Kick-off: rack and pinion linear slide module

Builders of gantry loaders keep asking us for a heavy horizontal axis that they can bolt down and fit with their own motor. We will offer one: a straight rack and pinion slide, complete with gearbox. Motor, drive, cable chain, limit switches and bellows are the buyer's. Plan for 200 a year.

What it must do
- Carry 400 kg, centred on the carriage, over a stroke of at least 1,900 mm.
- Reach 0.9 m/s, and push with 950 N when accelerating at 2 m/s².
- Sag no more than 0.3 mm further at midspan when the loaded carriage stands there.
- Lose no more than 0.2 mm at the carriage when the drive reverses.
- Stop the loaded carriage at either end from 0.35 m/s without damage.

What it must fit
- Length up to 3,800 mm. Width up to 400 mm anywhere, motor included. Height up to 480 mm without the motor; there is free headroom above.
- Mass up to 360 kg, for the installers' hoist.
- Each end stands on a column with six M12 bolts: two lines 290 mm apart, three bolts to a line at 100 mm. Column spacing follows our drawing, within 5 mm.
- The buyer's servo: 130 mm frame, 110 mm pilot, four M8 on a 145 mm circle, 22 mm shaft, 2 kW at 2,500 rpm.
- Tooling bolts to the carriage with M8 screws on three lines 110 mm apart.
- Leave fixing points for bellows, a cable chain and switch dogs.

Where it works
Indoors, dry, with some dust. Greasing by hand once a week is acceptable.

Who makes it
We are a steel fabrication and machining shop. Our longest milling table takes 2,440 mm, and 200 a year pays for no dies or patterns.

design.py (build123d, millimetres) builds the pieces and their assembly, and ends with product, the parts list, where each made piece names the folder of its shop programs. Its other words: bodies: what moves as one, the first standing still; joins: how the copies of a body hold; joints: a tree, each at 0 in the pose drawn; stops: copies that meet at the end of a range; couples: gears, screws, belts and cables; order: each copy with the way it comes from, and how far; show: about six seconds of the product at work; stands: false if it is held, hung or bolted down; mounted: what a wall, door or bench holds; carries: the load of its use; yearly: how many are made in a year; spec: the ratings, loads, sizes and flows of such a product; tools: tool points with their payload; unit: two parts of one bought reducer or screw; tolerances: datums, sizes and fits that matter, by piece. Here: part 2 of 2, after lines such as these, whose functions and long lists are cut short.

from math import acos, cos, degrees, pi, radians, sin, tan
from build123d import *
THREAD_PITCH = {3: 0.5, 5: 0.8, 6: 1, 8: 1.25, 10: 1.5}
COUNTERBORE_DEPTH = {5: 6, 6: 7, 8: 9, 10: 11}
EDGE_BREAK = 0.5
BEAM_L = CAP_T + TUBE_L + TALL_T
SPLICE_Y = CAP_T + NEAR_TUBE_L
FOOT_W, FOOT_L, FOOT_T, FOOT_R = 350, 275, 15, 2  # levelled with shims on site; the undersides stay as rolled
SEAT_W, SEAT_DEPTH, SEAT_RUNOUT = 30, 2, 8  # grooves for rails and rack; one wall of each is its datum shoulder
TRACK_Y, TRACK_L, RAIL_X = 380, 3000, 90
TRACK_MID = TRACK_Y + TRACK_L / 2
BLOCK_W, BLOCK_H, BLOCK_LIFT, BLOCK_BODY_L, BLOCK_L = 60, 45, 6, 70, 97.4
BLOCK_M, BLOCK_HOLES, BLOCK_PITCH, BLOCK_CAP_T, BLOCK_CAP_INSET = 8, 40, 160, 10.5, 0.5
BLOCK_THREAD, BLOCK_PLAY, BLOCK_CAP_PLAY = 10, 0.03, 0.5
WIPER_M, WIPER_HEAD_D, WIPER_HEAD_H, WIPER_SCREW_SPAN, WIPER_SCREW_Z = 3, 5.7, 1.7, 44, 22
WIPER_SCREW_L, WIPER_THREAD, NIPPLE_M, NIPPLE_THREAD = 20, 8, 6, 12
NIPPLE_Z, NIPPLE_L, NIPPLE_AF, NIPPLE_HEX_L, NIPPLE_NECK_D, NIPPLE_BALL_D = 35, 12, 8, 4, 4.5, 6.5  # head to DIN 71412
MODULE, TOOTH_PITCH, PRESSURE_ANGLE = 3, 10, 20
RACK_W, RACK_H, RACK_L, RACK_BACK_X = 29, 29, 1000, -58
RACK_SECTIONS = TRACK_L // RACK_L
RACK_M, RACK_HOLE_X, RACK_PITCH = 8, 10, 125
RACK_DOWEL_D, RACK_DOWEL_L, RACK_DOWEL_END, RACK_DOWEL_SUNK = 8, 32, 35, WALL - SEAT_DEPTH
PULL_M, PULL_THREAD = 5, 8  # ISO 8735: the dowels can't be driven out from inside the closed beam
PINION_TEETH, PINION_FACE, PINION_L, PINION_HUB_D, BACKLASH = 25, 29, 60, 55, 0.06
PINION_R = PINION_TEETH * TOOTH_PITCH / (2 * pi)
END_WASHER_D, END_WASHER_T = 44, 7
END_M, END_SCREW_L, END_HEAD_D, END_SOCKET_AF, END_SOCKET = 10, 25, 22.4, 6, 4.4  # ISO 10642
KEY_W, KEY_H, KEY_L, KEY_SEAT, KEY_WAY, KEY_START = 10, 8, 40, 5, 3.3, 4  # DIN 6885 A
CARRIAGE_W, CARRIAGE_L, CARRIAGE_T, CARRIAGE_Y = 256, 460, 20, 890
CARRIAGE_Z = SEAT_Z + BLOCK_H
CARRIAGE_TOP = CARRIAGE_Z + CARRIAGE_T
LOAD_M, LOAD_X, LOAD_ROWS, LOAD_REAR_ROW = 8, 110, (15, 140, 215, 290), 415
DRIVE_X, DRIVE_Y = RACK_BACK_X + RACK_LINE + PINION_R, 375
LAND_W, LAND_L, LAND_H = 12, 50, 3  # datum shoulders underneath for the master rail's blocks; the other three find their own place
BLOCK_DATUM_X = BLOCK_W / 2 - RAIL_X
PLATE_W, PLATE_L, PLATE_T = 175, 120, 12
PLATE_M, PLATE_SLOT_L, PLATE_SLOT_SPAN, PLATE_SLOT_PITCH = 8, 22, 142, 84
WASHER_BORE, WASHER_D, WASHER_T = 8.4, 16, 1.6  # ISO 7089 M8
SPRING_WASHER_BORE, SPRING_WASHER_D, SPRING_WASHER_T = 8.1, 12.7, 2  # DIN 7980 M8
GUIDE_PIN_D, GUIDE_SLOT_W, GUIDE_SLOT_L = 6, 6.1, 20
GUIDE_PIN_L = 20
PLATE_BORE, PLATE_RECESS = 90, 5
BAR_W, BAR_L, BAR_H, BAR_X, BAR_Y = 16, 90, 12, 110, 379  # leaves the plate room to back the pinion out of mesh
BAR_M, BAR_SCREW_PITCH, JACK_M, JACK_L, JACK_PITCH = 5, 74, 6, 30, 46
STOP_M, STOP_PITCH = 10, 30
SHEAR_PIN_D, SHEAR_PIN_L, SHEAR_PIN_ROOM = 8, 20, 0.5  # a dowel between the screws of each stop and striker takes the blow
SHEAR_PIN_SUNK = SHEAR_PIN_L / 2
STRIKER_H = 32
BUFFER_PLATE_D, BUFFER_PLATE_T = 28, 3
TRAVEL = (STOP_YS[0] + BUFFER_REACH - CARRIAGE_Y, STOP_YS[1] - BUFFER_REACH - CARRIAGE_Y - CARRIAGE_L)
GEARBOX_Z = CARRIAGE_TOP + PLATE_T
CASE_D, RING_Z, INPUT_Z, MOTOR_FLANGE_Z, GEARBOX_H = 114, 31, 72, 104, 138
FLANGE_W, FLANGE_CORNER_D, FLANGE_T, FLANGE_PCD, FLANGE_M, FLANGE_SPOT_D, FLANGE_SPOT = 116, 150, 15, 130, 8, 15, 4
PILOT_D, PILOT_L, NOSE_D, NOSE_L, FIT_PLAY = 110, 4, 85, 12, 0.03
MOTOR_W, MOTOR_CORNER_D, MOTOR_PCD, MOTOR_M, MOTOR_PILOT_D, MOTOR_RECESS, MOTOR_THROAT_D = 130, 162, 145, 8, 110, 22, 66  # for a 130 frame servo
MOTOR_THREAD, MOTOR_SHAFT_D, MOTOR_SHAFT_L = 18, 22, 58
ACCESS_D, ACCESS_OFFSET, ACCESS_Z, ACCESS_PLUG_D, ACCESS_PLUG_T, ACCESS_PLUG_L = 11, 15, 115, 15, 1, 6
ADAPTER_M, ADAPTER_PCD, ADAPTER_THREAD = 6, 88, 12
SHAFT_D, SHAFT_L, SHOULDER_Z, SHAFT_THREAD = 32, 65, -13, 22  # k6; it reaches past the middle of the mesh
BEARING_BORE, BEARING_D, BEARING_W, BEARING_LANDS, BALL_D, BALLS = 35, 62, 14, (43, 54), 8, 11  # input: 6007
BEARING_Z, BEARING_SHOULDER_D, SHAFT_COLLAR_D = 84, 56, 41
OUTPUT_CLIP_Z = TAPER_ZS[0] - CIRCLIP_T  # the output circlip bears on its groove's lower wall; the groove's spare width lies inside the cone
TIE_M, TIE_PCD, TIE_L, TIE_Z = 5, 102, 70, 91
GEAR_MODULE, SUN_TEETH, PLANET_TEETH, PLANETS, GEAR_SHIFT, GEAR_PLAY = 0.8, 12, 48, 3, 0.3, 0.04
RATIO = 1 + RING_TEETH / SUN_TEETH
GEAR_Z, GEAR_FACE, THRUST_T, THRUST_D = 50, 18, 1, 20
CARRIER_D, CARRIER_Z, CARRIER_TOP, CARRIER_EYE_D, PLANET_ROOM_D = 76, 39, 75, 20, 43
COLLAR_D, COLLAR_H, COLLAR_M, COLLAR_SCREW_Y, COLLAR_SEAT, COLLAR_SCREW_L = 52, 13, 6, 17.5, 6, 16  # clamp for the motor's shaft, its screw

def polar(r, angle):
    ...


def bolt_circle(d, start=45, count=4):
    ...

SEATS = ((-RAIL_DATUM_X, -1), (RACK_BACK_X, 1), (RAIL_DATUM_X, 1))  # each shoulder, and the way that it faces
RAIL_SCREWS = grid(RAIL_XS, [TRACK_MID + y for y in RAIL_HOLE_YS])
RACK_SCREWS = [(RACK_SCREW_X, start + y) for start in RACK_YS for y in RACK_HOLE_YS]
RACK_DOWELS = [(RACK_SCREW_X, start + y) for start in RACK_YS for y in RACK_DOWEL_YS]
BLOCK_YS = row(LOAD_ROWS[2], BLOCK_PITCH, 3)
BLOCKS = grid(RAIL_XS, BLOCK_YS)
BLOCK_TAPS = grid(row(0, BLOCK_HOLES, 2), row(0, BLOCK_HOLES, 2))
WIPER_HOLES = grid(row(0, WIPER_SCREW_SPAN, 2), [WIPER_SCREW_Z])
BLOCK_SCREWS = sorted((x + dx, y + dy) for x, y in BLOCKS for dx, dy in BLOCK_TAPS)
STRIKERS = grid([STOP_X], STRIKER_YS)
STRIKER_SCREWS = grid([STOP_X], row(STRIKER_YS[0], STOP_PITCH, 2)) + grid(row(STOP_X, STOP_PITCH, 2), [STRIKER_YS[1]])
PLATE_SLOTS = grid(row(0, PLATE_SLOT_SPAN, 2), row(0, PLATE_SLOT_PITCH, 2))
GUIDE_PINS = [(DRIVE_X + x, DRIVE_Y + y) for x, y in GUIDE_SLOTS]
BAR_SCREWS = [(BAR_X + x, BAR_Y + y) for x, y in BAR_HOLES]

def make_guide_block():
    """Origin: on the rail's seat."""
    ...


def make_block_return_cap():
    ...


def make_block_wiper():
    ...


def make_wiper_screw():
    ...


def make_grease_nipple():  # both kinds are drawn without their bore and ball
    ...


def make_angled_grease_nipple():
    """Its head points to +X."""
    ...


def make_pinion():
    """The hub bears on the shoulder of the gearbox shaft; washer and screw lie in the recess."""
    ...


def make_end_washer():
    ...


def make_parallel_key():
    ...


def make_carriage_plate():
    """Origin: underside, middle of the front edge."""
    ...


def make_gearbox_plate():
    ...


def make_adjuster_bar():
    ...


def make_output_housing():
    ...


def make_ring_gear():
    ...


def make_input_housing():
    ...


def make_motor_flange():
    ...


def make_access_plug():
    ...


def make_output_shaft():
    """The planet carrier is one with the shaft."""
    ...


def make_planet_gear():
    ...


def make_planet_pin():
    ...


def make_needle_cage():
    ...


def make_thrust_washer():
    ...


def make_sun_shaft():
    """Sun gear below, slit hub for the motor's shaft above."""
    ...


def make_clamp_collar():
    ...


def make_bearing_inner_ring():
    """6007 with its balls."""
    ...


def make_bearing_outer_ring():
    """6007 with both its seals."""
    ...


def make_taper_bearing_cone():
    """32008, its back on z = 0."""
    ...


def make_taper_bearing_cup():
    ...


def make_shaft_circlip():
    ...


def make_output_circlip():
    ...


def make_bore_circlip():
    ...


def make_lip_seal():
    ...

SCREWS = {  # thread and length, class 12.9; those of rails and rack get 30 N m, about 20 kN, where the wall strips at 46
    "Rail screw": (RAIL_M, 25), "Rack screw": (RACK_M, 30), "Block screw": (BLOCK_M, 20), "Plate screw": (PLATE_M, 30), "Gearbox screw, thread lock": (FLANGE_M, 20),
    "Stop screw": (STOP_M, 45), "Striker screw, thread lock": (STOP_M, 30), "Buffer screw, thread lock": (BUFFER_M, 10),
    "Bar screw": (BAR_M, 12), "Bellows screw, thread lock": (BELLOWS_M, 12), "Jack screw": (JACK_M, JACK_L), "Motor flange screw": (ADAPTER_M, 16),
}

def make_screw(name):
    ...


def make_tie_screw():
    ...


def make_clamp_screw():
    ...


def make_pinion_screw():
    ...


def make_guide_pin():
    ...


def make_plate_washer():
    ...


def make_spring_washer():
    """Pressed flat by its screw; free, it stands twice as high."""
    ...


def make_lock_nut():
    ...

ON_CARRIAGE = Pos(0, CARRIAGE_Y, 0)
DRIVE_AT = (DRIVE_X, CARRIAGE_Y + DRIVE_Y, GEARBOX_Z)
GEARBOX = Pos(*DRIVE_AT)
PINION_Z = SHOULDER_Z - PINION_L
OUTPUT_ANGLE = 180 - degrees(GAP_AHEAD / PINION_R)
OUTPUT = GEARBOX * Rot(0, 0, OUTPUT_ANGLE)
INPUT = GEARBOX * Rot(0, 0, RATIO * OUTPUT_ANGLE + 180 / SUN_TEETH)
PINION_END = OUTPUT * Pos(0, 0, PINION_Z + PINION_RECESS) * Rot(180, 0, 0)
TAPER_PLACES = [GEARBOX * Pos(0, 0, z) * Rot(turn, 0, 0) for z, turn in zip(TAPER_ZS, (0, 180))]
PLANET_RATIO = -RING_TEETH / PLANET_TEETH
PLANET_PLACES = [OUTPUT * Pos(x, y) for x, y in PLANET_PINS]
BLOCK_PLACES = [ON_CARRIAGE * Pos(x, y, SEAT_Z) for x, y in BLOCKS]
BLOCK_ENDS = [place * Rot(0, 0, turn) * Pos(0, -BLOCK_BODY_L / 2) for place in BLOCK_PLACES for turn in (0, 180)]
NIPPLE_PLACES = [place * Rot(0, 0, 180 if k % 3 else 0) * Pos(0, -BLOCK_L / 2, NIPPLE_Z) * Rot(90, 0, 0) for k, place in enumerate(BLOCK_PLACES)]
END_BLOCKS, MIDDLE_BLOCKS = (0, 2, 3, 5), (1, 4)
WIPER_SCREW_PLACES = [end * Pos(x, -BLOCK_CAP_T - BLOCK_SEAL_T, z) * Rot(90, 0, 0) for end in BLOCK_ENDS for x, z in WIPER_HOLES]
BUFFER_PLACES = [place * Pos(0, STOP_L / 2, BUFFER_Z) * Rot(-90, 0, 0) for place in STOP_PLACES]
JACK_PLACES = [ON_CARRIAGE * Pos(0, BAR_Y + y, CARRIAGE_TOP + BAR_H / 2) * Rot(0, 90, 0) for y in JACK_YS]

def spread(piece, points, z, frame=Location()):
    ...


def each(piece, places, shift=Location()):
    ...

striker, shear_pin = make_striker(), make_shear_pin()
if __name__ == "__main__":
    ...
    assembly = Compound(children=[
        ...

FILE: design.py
        *each(make_screw("Buffer screw, thread lock"), BUFFER_PLACES, Pos(0, 0, BUFFER_PLATE_T)),  # Buffer screw, thread lock
        *each(make_guide_block(), BLOCK_PLACES),  # Guide block
        *each(make_block_return_cap(), BLOCK_ENDS),  # Block return cap
        *each(make_block_wiper(), BLOCK_ENDS, Pos(0, -BLOCK_CAP_T)),  # Block wiper
        *each(make_wiper_screw(), WIPER_SCREW_PLACES),  # Wiper screw
        *each(make_grease_nipple(), [NIPPLE_PLACES[k] for k in END_BLOCKS]),  # Grease nipple
        *each(make_angled_grease_nipple(), [NIPPLE_PLACES[k] * Rot(0, 0, turn) for k, turn in zip(MIDDLE_BLOCKS, (0, 180))]),  # Angled grease nipple
        ON_CARRIAGE * Pos(0, 0, CARRIAGE_Z) * make_carriage_plate(),  # Carriage plate-1
        *spread(make_screw("Block screw"), BLOCK_SCREWS, CARRIAGE_TOP - COUNTERBORE_DEPTH[BLOCK_M], ON_CARRIAGE),  # Block screw
        ON_CARRIAGE * Pos(*STRIKERS[0], CARRIAGE_Z - STRIKER_H) * striker,  # Striker-1
        ON_CARRIAGE * Pos(*STRIKERS[1], CARRIAGE_Z - STRIKER_H) * Rot(0, 0, 90) * striker,  # Striker-2
        *spread(shear_pin, STRIKERS, CARRIAGE_Z - SHEAR_PIN_SUNK, ON_CARRIAGE),  # Shear pin
        *spread(make_screw("Striker screw, thread lock"), STRIKER_SCREWS, CARRIAGE_TOP - COUNTERBORE_DEPTH[STOP_M], ON_CARRIAGE),  # Striker screw, thread lock
        *spread(make_guide_pin(), GUIDE_PINS, CARRIAGE_TOP - GUIDE_PIN_L / 2, ON_CARRIAGE),  # Guide pin
        GEARBOX * Pos(0, 0, -PLATE_T) * make_gearbox_plate(),  # Gearbox plate-1
        *spread(make_plate_washer(), PLATE_SLOTS, 0, GEARBOX),  # Plate washer
        *spread(make_spring_washer(), PLATE_SLOTS, WASHER_T, GEARBOX),  # Spring washer
        *spread(make_screw("Plate screw"), PLATE_SLOTS, WASHER_T + SPRING_WASHER_T, GEARBOX),  # Plate screw
        ON_CARRIAGE * Pos(BAR_X, BAR_Y, CARRIAGE_TOP) * make_adjuster_bar(),  # Adjuster bar-1
        *spread(make_screw("Bar screw"), BAR_SCREWS, CARRIAGE_TOP + BAR_H - COUNTERBORE_DEPTH[BAR_M], ON_CARRIAGE),  # Bar screw
        *each(make_screw("Jack screw"), JACK_PLACES, Pos(0, 0, DRIVE_X + PLATE_W / 2 + JACK_L)),  # Jack screw
        *each(make_lock_nut(), JACK_PLACES, Pos(0, 0, BAR_X + BAR_W / 2) * Rot(0, 0, 30)),  # Lock nut
        GEARBOX * make_output_housing(),  # Output housing-1
        *spread(make_screw("Gearbox screw, thread lock"), bolt_circle(FLANGE_PCD), FLANGE_T - FLANGE_SPOT, GEARBOX),  # Gearbox screw, thread lock
        GEARBOX * make_ring_gear(),  # Ring gear-1
        GEARBOX * make_input_housing(),  # Input housing-1
        *spread(make_tie_screw(), bolt_circle(TIE_PCD, 0), TIE_Z, GEARBOX),  # Tie screw
        GEARBOX * make_motor_flange(),  # Motor flange-1
        *spread(make_screw("Motor flange screw"), bolt_circle(ADAPTER_PCD), GEARBOX_H - MOTOR_RECESS - COUNTERBORE_DEPTH[ADAPTER_M], GEARBOX),  # Motor flange screw
        *each(make_access_plug(), [GEARBOX, GEARBOX * Rot(0, 0, 180)], Pos(MOTOR_W / 2, -ACCESS_OFFSET, ACCESS_Z) * Rot(0, 90, 0)),  # Access plug
        *each(make_taper_bearing_cup(), TAPER_PLACES),  # Taper bearing cup
        *each(make_taper_bearing_cone(), TAPER_PLACES),  # Taper bearing cone
        GEARBOX * Pos(0, 0, OUTPUT_CLIP_Z) * make_output_circlip(),  # Output circlip-1
        GEARBOX * Pos(0, 0, BEARING_Z) * make_bearing_outer_ring(),  # Bearing outer ring-1
        GEARBOX * Pos(0, 0, BEARING_Z) * make_bearing_inner_ring(),  # Bearing inner ring-1
        GEARBOX * Pos(0, 0, BEARING_Z + BEARING_W) * make_shaft_circlip(),  # Shaft circlip-1
        GEARBOX * Pos(0, 0, BEARING_Z + BEARING_W) * make_bore_circlip(),  # Bore circlip-1
        GEARBOX * Pos(0, 0, -NOSE_L) * make_lip_seal(),  # Lip seal-1
        OUTPUT * make_output_shaft(),  # Output shaft-1
        *each(make_planet_pin(), PLANET_PLACES, Pos(0, 0, CARRIER_TOP)),  # Planet pin
        *each(make_needle_cage(), PLANET_PLACES, Pos(0, 0, GEAR_Z)),  # Needle cage
        *each(make_thrust_washer(), [place * Pos(0, 0, z) for place in PLANET_PLACES for z in (GEAR_Z - THRUST_T, GEAR_Z + GEAR_FACE)]),  # Thrust washer
        *each(make_planet_gear(), PLANET_PLACES, Pos(0, 0, GEAR_Z + GEAR_FACE / 2) * Rot(0, 0, PLANET_RATIO * OUTPUT_ANGLE)),  # Planet gear
        INPUT * make_sun_shaft(),  # Sun shaft-1
        GEARBOX * Pos(0, 0, ACCESS_Z) * make_clamp_collar(),  # Clamp collar-1
        GEARBOX * Pos(-COLLAR_SEAT, COLLAR_SCREW_Y, ACCESS_Z) * Rot(0, -90, 0) * make_clamp_screw(),  # Clamp screw-1
        OUTPUT * make_parallel_key(),  # Parallel key-1
        OUTPUT * Pos(0, 0, PINION_Z) * make_pinion(),  # Pinion-1
        PINION_END * make_end_washer(),  # End washer-1
        PINION_END * Pos(0, 0, END_WASHER_T) * make_pinion_screw(),  # Pinion screw, thread lock-1
    ])


# ---------------------------------------------------------------- product
def copies(name, count, first=1):
    return [f"{name}-{k}" for k in range(first, first + count)]


def made(folder, finish, material="mild steel S235"):
    return {"folder": folder, "material": material, "finish": finish}


def part_of(unit, material, finish, grams, threads=()):
    return {"bought": unit, "material": material, "finish": finish, "grams": grams, **({"threads": list(threads)} if threads else {})}


def thread(m, start, end, male=False):
    return {"male": male, "d": m, "pitch": THREAD_PITCH[m], "from": start, "to": end}


def tapped(points, m, start, end):
    return [thread(m, (x, y, start), (x, y, end)) for x, y in points]


def put(names, way=(0, 0, 1), travel=80):
    return {"put": names, "from": list(way), "travel": travel}


def pinned(block, pin, way):
    return {"group": block, "steps": [{"put": [block]}, put([pin], way)]}


def seat_tolerances(y):
    """From the master rail's seat and shoulder; they hold over the whole track, which is ground in one holding."""
    floors = [[x + way * SEAT_W / 2, y, -SEAT_DEPTH] for x, way in SEATS]
    shoulders = [[x, y, -SEAT_DEPTH / 2] for x, _ in SEATS]
    return {"general": "ISO 2768-cK", "datums": [floors[0], shoulders[0]],
            "features": [{"at": at, "place": 0.02, "ra": 1.6} for at in floors[1:]] + [{"at": at, "place": 0.01} for at in shoulders[1:]]}


def block_parts(*blocks):
    counts = {"Guide block": 1, "Block return cap": 2, "Block wiper": 2, "Wiper screw": 4}
    nipples = dict(zip(END_BLOCKS + MIDDLE_BLOCKS, copies("Grease nipple", len(END_BLOCKS)) + copies("Angled grease nipple", len(MIDDLE_BLOCKS))))
    return [copy for k in blocks for name, count in counts.items() for copy in copies(name, count, k * count + 1)] + [nipples[k] for k in blocks]


PAINT, BRIGHT, BLACK = "#e6dfd0 paint", "steel", "blackened steel"
ALUMINIUM, GEAR_STEEL, BEARING_STEEL = "aluminium 6061-T6", "case-hardening steel 16MnCr5", "bearing steel 100Cr6"
GUIDE = "linear guide, profile rail HGR30 x 3000 with three ball blocks HGH30CA"
REDUCER = "planetary gearbox, frame 120, shaft 32 in taper roller bearings, 10:1, 120 N m, 8 arcmin, greased for life"
RACK_SET = f"helical rack set, module {MODULE}, hardened and ground to quality 6: racks {RACK_W} x {RACK_H} x {RACK_L}, pinion of {PINION_TEETH} teeth with bore {SHAFT_D} H6"
MOTOR_ADAPTER = "motor adapter flange for a 130 frame servo, with plugs"
BUFFER = "polyurethane buffer 30 x 23 on a steel plate"
PAYLOAD_KG, THRUST_N = 400, 950
UP, DOWN, NEAR, FAR, LEFT, RIGHT = (0, 0, 1), (0, 0, -1), (0, -1, 0), (0, 1, 0), (-1, 0, 0), (1, 0, 0)
MESH_IN = 2 * MODULE + EDGE_BREAK

GEARBOX_CASE = ["Output housing-1", "Ring gear-1", "Input housing-1", "Bore circlip-1", "Lip seal-1", *copies("Tie screw", 4), *copies("Taper bearing cup", 2), "Bearing outer ring-1"]
GEARBOX_OUTPUT = ["Output shaft-1", "Output circlip-1", *copies("Taper bearing cone", 2), *copies("Planet pin", PLANETS), *copies("Needle cage", PLANETS), *copies("Thrust washer", 2 * PLANETS)]
GEARBOX_INPUT = ["Sun shaft-1", "Shaft circlip-1", "Bearing inner ring-1", "Clamp collar-1", "Clamp screw-1"]
PLANET_NAMES = {f"planet {k + 1}": f"Planet gear-{k + 1}" for k in range(PLANETS)}
NEAR_TUBE, FAR_TUBE = "Near beam tube-1", "Far beam tube-1"
PINNED = dict(zip(copies("Stop block", 2) + copies("Striker", 2), copies("Shear pin", 4)))

product = {
    "name": "Heavy rack and pinion linear slide module",
    "yearly": 200,
    "pieces": {
        "Near beam tube": made("near_beam_tube", PAINT, "structural steel S355"),
        "Far beam tube": made("far_beam_tube", PAINT, "structural steel S355"),
        "End cap": made("end_cap", PAINT),
        "Tall end plate": made("tall_end_plate", PAINT),
        "Foot plate": made("foot_plate", PAINT),
        "Stop block": made("stop_block", PAINT),
        "Striker": made("striker", PAINT),
        "Carriage plate": made("carriage_plate", BRIGHT),
        "Gearbox plate": made("gearbox_plate", BRIGHT),
        "Adjuster bar": made("adjuster_bar", BRIGHT),
        "End washer": made("end_washer", BLACK, "steel C45"),
        "Rack": part_of(RACK_SET, "steel C45", BLACK, 5680),
        "Pinion": part_of(RACK_SET, GEAR_STEEL, BLACK, 1250),
        "Profile rail": part_of(GUIDE, BEARING_STEEL, BRIGHT, 13400),
        "Guide block": part_of(GUIDE, BEARING_STEEL, BLACK, 820, tapped(BLOCK_TAPS, BLOCK_M, BLOCK_H, BLOCK_H - BLOCK_THREAD) + [
            thread(WIPER_M, (x, end * BLOCK_BODY_L / 2, z), (x, end * (BLOCK_BODY_L / 2 - WIPER_THREAD), z)) for x, z in WIPER_HOLES for end in (-1, 1)]),
        "Block return cap": part_of(GUIDE, "acetal (POM)", "#2db873 plastic", 22, [thread(NIPPLE_M, (0, -BLOCK_CAP_T, NIPPLE_Z), (0, 0, NIPPLE_Z))]),
        "Block wiper": part_of(GUIDE, "rubber NBR", "black rubber", 7),
        "Wiper screw": part_of(GUIDE, "bolt steel 23MnB4", BLACK, 1.3, [thread(WIPER_M, (0, 0, 0), (0, 0, -WIPER_SCREW_L), True)]),
        "Grease nipple": part_of(GUIDE, "free-cutting steel 11SMnPb30", "zinc steel", 5, [thread(NIPPLE_M, (0, 0, 0), (0, 0, -NIPPLE_THREAD), True)]),
        "Angled grease nipple": part_of(GUIDE, "free-cutting steel 11SMnPb30", "zinc steel", 11, [thread(NIPPLE_M, (0, 0, 0), (0, 0, -NIPPLE_THREAD), True)]),
        "Buffer": part_of(BUFFER, "TPU", "#e3e27c plastic", 14),  # TPU stands for cast polyurethane
        "Buffer plate": part_of(BUFFER, "mild steel S235", BLACK, 14),
        "Output housing": part_of(REDUCER, ALUMINIUM, "aluminium", 820),
        "Ring gear": part_of(REDUCER, "alloy steel 42CrMo4", BLACK, 1240),
        "Input housing": part_of(REDUCER, ALUMINIUM, "aluminium", 600, tapped(bolt_circle(ADAPTER_PCD), ADAPTER_M, MOTOR_FLANGE_Z, MOTOR_FLANGE_Z - ADAPTER_THREAD)),
        "Tie screw": part_of(REDUCER, "alloy steel 42CrMo4", BLACK, 13),
        "Taper bearing cup": part_of(REDUCER, BEARING_STEEL, BRIGHT, 90),
        "Taper bearing cone": part_of(REDUCER, BEARING_STEEL, BRIGHT, 180),
        "Output circlip": part_of(REDUCER, "spring steel", BLACK, 6),
        "Bearing outer ring": part_of(REDUCER, BEARING_STEEL, BRIGHT, 80),
        "Bearing inner ring": part_of(REDUCER, BEARING_STEEL, BRIGHT, 75),
        "Shaft circlip": part_of(REDUCER, "spring steel", BLACK, 5),
        "Bore circlip": part_of(REDUCER, "spring steel", BLACK, 9),
        "Lip seal": part_of(REDUCER, "rubber NBR", "black rubber", 15),
        "Output shaft": part_of(REDUCER, "alloy steel 42CrMo4", BRIGHT, 1460, tapped([(0, 0)], END_M, -SHAFT_L, SHAFT_THREAD - SHAFT_L)),
        "Planet pin": part_of(REDUCER, BEARING_STEEL, BRIGHT, 30),
        "Needle cage": part_of(REDUCER, BEARING_STEEL, BRIGHT, 9),
        "Thrust washer": part_of(REDUCER, "phosphor bronze", "bronze", 2),
        "Planet gear": part_of(REDUCER, GEAR_STEEL, BRIGHT, 130),
        "Sun shaft": part_of(REDUCER, GEAR_STEEL, BRIGHT, 205),
        "Clamp collar": part_of(REDUCER, "steel C45", BRIGHT, 145),
        "Clamp screw": part_of(REDUCER, "alloy steel 42CrMo4", BLACK, 7),
        "Motor flange": part_of(MOTOR_ADAPTER, ALUMINIUM, "aluminium", 710, tapped(bolt_circle(MOTOR_PCD), MOTOR_M, GEARBOX_H, GEARBOX_H - MOTOR_THREAD)),
        "Access plug": part_of(MOTOR_ADAPTER, "LDPE", "black plastic", 1),
        "Parallel key": part_of(f"parallel key DIN 6885 A {KEY_W} x {KEY_H} x {KEY_L}", "steel C45", BRIGHT, 24),
        "Rack dowel": part_of(f"hardened pull dowel ISO 8735 {RACK_DOWEL_D} m6 x {RACK_DOWEL_L}", BEARING_STEEL, BRIGHT, 11, tapped([(0, 0)], PULL_M, RACK_DOWEL_L, RACK_DOWEL_L - PULL_THREAD)),
        "Shear pin": part_of(f"hardened dowel ISO 8734 {SHEAR_PIN_D} m6 x {SHEAR_PIN_L}", BEARING_STEEL, BRIGHT, 8),
        "Pinion screw, thread lock": {"bought": f"ISO10642 M{END_M}x{END_SCREW_L}", "finish": BLACK},
        "Guide pin": {"bought": f"ISO2338 {GUIDE_PIN_D}x{GUIDE_PIN_L}"},
        "Plate washer": {"bought": f"ISO7089 M{PLATE_M}", "finish": BLACK},
        "Spring washer": part_of(f"spring washer DIN 7980 M{PLATE_M}", "spring steel", BLACK, 1.1),
        "Lock nut": {"bought": f"ISO4035 M{JACK_M}", "finish": BLACK},
        **{name: {"bought": f"ISO4762 M{m}x{length}", "finish": PAINT if name == "Stop screw" else BLACK} for name, (m, length) in SCREWS.items()},
    },
    "bodies": {
        "beam": [NEAR_TUBE, FAR_TUBE],
        "carriage": ["Carriage plate-1", "Gearbox plate-1", "Adjuster bar-1", "Motor flange-1", *GEARBOX_CASE, *block_parts(*range(len(BLOCKS))), *copies("Block screw", len(BLOCK_SCREWS)),
                     *copies("Striker", 2), *copies("Shear pin", 2, 3), *copies("Striker screw, thread lock", 4), *copies("Guide pin", 2), *copies("Plate washer", 4), *copies("Spring washer", 4), *copies("Plate screw", 4),
                     *copies("Bar screw", 2), *copies("Jack screw", 2), *copies("Lock nut", 2), *copies("Gearbox screw, thread lock", 4), *copies("Motor flange screw", 4), *copies("Access plug", 2)],
        "pinion": [*GEARBOX_OUTPUT, "Parallel key-1", "Pinion-1", "End washer-1", "Pinion screw, thread lock-1"],
        "input": GEARBOX_INPUT,
        **{name: [gear] for name, gear in PLANET_NAMES.items()},
    },
    "joins": [
        # MAG, dressed flush; the splice is a full-penetration V. Bevels and beads aren't drawn
        *[[name, NEAR_TUBE, "weld"] for name in (FAR_TUBE, "End cap-1", "Foot plate-1")],
        *[[name, FAR_TUBE, "weld"] for name in ("Tall end plate-1", "Foot plate-2")],
        *[[f"Rack dowel-{k}", NEAR_TUBE if y < SPLICE_Y else FAR_TUBE, "press"] for k, (_, y) in enumerate(RACK_DOWELS, 1)],  # a push fit in the rack
        *[[pin, block, "press"] for block, pin in PINNED.items()],  # a push fit in beam and carriage
        *[[name, "Carriage plate-1", "press"] for name in copies("Guide pin", 2)],
        *[[f"Buffer-{k}", f"Buffer plate-{k}", "glue"] for k in (1, 2)],  # their maker casts the polyurethane onto the primed plate
    ],
    "joints": [
        {"name": "travel", "type": "slide", "on": "beam", "moves": "carriage", "at": [0, CARRIAGE_Y + CARRIAGE_L / 2, CARRIAGE_Z], "axis": FAR, "range": TRAVEL},
        {"name": "pinion", "type": "hinge", "on": "carriage", "moves": "pinion", "at": DRIVE_AT, "axis": UP},
        {"name": "input", "type": "hinge", "on": "carriage", "moves": "input", "at": (GEARBOX * Pos(0, 0, BEARING_Z)).position, "axis": UP},
        *[{"name": name, "type": "hinge", "on": "pinion", "moves": name, "at": (place * Pos(0, 0, GEAR_Z)).position, "axis": UP} for name, place in zip(PLANET_NAMES, PLANET_PLACES)],
    ],
    # A buffer takes about 40 J, the full load from 0.4 m/s: the buyer's limit switches must brake the axis before it. Dowel and screws hold about 50 kN.
    "stops": [{"joint": "travel", "at": end, "between": [f"Striker-{k}", f"Buffer-{k}"]} for k, end in enumerate(TRAVEL, 1)],
    "couples": [  # power runs the other way, from the input through planets and pinion to the travel
        {"follows": "pinion", "drive": "travel", "ratio": degrees(1 / PINION_R), "between": ["Pinion-1", "Rack-1"], "unit": True},
        {"follows": "input", "drive": "pinion", "ratio": RATIO, "between": ["Sun shaft-1", "Output shaft-1"], "unit": True},
        # The planets mesh with sun and ring gear; the output shaft only carries them
        *[{"follows": name, "drive": "pinion", "ratio": PLANET_RATIO, "between": [gear, "Output shaft-1"], "unit": True} for name, gear in PLANET_NAMES.items()],
    ],
    # The axis is sold bare: servo, cable chain and sensors are the buyer's, so it has no drives and no cables.
    "tools": [{"on": "Carriage plate-1", "at": [0, CARRIAGE_Y + LOAD_ROWS[2], CARRIAGE_TOP], "payload_kg": PAYLOAD_KG}],
    "carries": [{"on": ["Carriage plate-1"], "newtons": round(PAYLOAD_KG * 9.81)}],
    "order": [
        {"put": [NEAR_TUBE]},
        put([FAR_TUBE], FAR),  # in a jig that holds the rough seats of both lengths in line
        put(["End cap-1"], NEAR),
        put(["Tall end plate-1"], FAR),
        put(copies("Foot plate", 2), DOWN),  # the last weld: straightening, stress relief, grinding and tapping follow
        *[pinned(block, PINNED[block], DOWN) for block in copies("Stop block", 2)],
        put(copies("@Stop block", 2)),  # on bare steel; stops and beam are then painted as one
        put(copies("Stop screw", 4)),
        *[put([name]) for name in reversed(copies("Rack", RACK_SECTIONS))],  # each clamped to its shoulder, with a gauge rack across the joint
        put(copies("Rack screw", len(RACK_SCREWS))),
        put(copies("Rack dowel", len(RACK_DOWELS))),  # the beam is reamed through the rack's own holes, and the chips are blown out before the rails go on
        put(copies("Profile rail", 2)),  # each clamped to its shoulder while it is tightened from one end
        put(copies("Rail screw", len(RAIL_SCREWS))),
        *[put(block_parts(k), NEAR, CARRIAGE_Y + CARRIAGE_L - TRACK_Y) for k in reversed(range(len(BLOCKS)))],
        *[pinned(block, PINNED[block], UP) for block in copies("Striker", 2)],
        {"group": "carriage", "steps": [{"put": ["Carriage plate-1"]}, put(copies("Guide pin", 2)), put(copies("@Striker", 2), DOWN), put(copies("Striker screw, thread lock", 4))]},
        put(["@carriage"]),
        put(copies("Block screw", len(BLOCK_SCREWS))),  # the master's first, with the lands pushed against its blocks
        {"group": "drive", "steps": [
            {"put": ["Gearbox plate-1"]},
            put([*GEARBOX_CASE, *GEARBOX_OUTPUT, *GEARBOX_INPUT, *PLANET_NAMES.values()]),
            put(copies("Gearbox screw, thread lock", 4), travel=GEARBOX_H),
            put(["Parallel key-1"], (*polar(1, OUTPUT_ANGLE), 0), PLATE_W),
            put(["Pinion-1"], DOWN),
            put(["End washer-1"], DOWN),
            put(["Pinion screw, thread lock-1"], DOWN),
        ]},
        {"put": ["@drive"], "path": [[MESH_IN, 0, 0], [0, 0, GEARBOX_H]]},
        put(["Adjuster bar-1"]),
        put(copies("Bar screw", 2)),
        *[{"group": f"jack {k}", "steps": [{"put": [f"Jack screw-{k}"]}, put([f"Lock nut-{k}"], LEFT)]} for k in (1, 2)],
        *[put([f"@jack {k}"], RIGHT) for k in (1, 2)],
        put(copies("Plate washer", 4), travel=GEARBOX_H),
        put(copies("Spring washer", 4), travel=GEARBOX_H),
        put(copies("Plate screw", 4), travel=GEARBOX_H),  # with the backlash set to 0.03 at the tightest place of the stroke
        put(["Motor flange-1", *copies("Access plug", 2)]),
        put(copies("Motor flange screw", 4)),
        *[put([f"Buffer plate-{k}", f"Buffer-{k}"]) for k in (1, 2)],
        put(["Buffer screw, thread lock-1"], FAR),
        put(["Buffer screw, thread lock-2"], NEAR),
        put(copies("Bellows screw, thread lock", 3)),  # they stand proud until the buyer fits bellows
    ],
    "show": [{"move": {"travel": place}, "seconds": seconds} for place, seconds in ((TRAVEL[1] - 20, 2.6), (TRAVEL[0] + 20, 3), (0, 0.9))],
    "tolerances": {
        "Gearbox plate": {"general": "ISO 2768-mK", "datums": [[PLATE_SLOT_SPAN / 2, PLATE_SLOT_PITCH / 4, PLATE_T]],
                          "features": [{"at": [PILOT_D / 2, 0, PLATE_T - PLATE_RECESS / 2], "size": "H8"}]},
        "Near beam tube": seat_tolerances(SPLICE_Y - RACK_PITCH),
        "Far beam tube": seat_tolerances(TRACK_MID),
        "Carriage plate": {"general": "ISO 2768-mK", "datums": [[-RAIL_X, BLOCK_YS[1], 0], [BLOCK_DATUM_X, BLOCK_YS[1], -LAND_H / 2]],
                           "features": [{"at": [BLOCK_DATUM_X, y, -LAND_H / 2], "place": 0.03} for y in BLOCK_YS[::2]]},
    },
    "stands": False,  # its feet are bolted to columns or a frame
    "mounted": copies("Foot plate", 2),
    "spec": {
        "size": [BEAM_L, FOOT_W, GEARBOX_Z + GEARBOX_H],
        "grams": 320000,
        "mates": [["Motor flange-1", f"PCD {MOTOR_PCD}"]],
        "loads": [{"joint": "travel", "newtons": THRUST_N}, {"joint": "pinion", "newton_metres": round(1.5 * THRUST_N * PINION_R / 1000)}],
    },
}
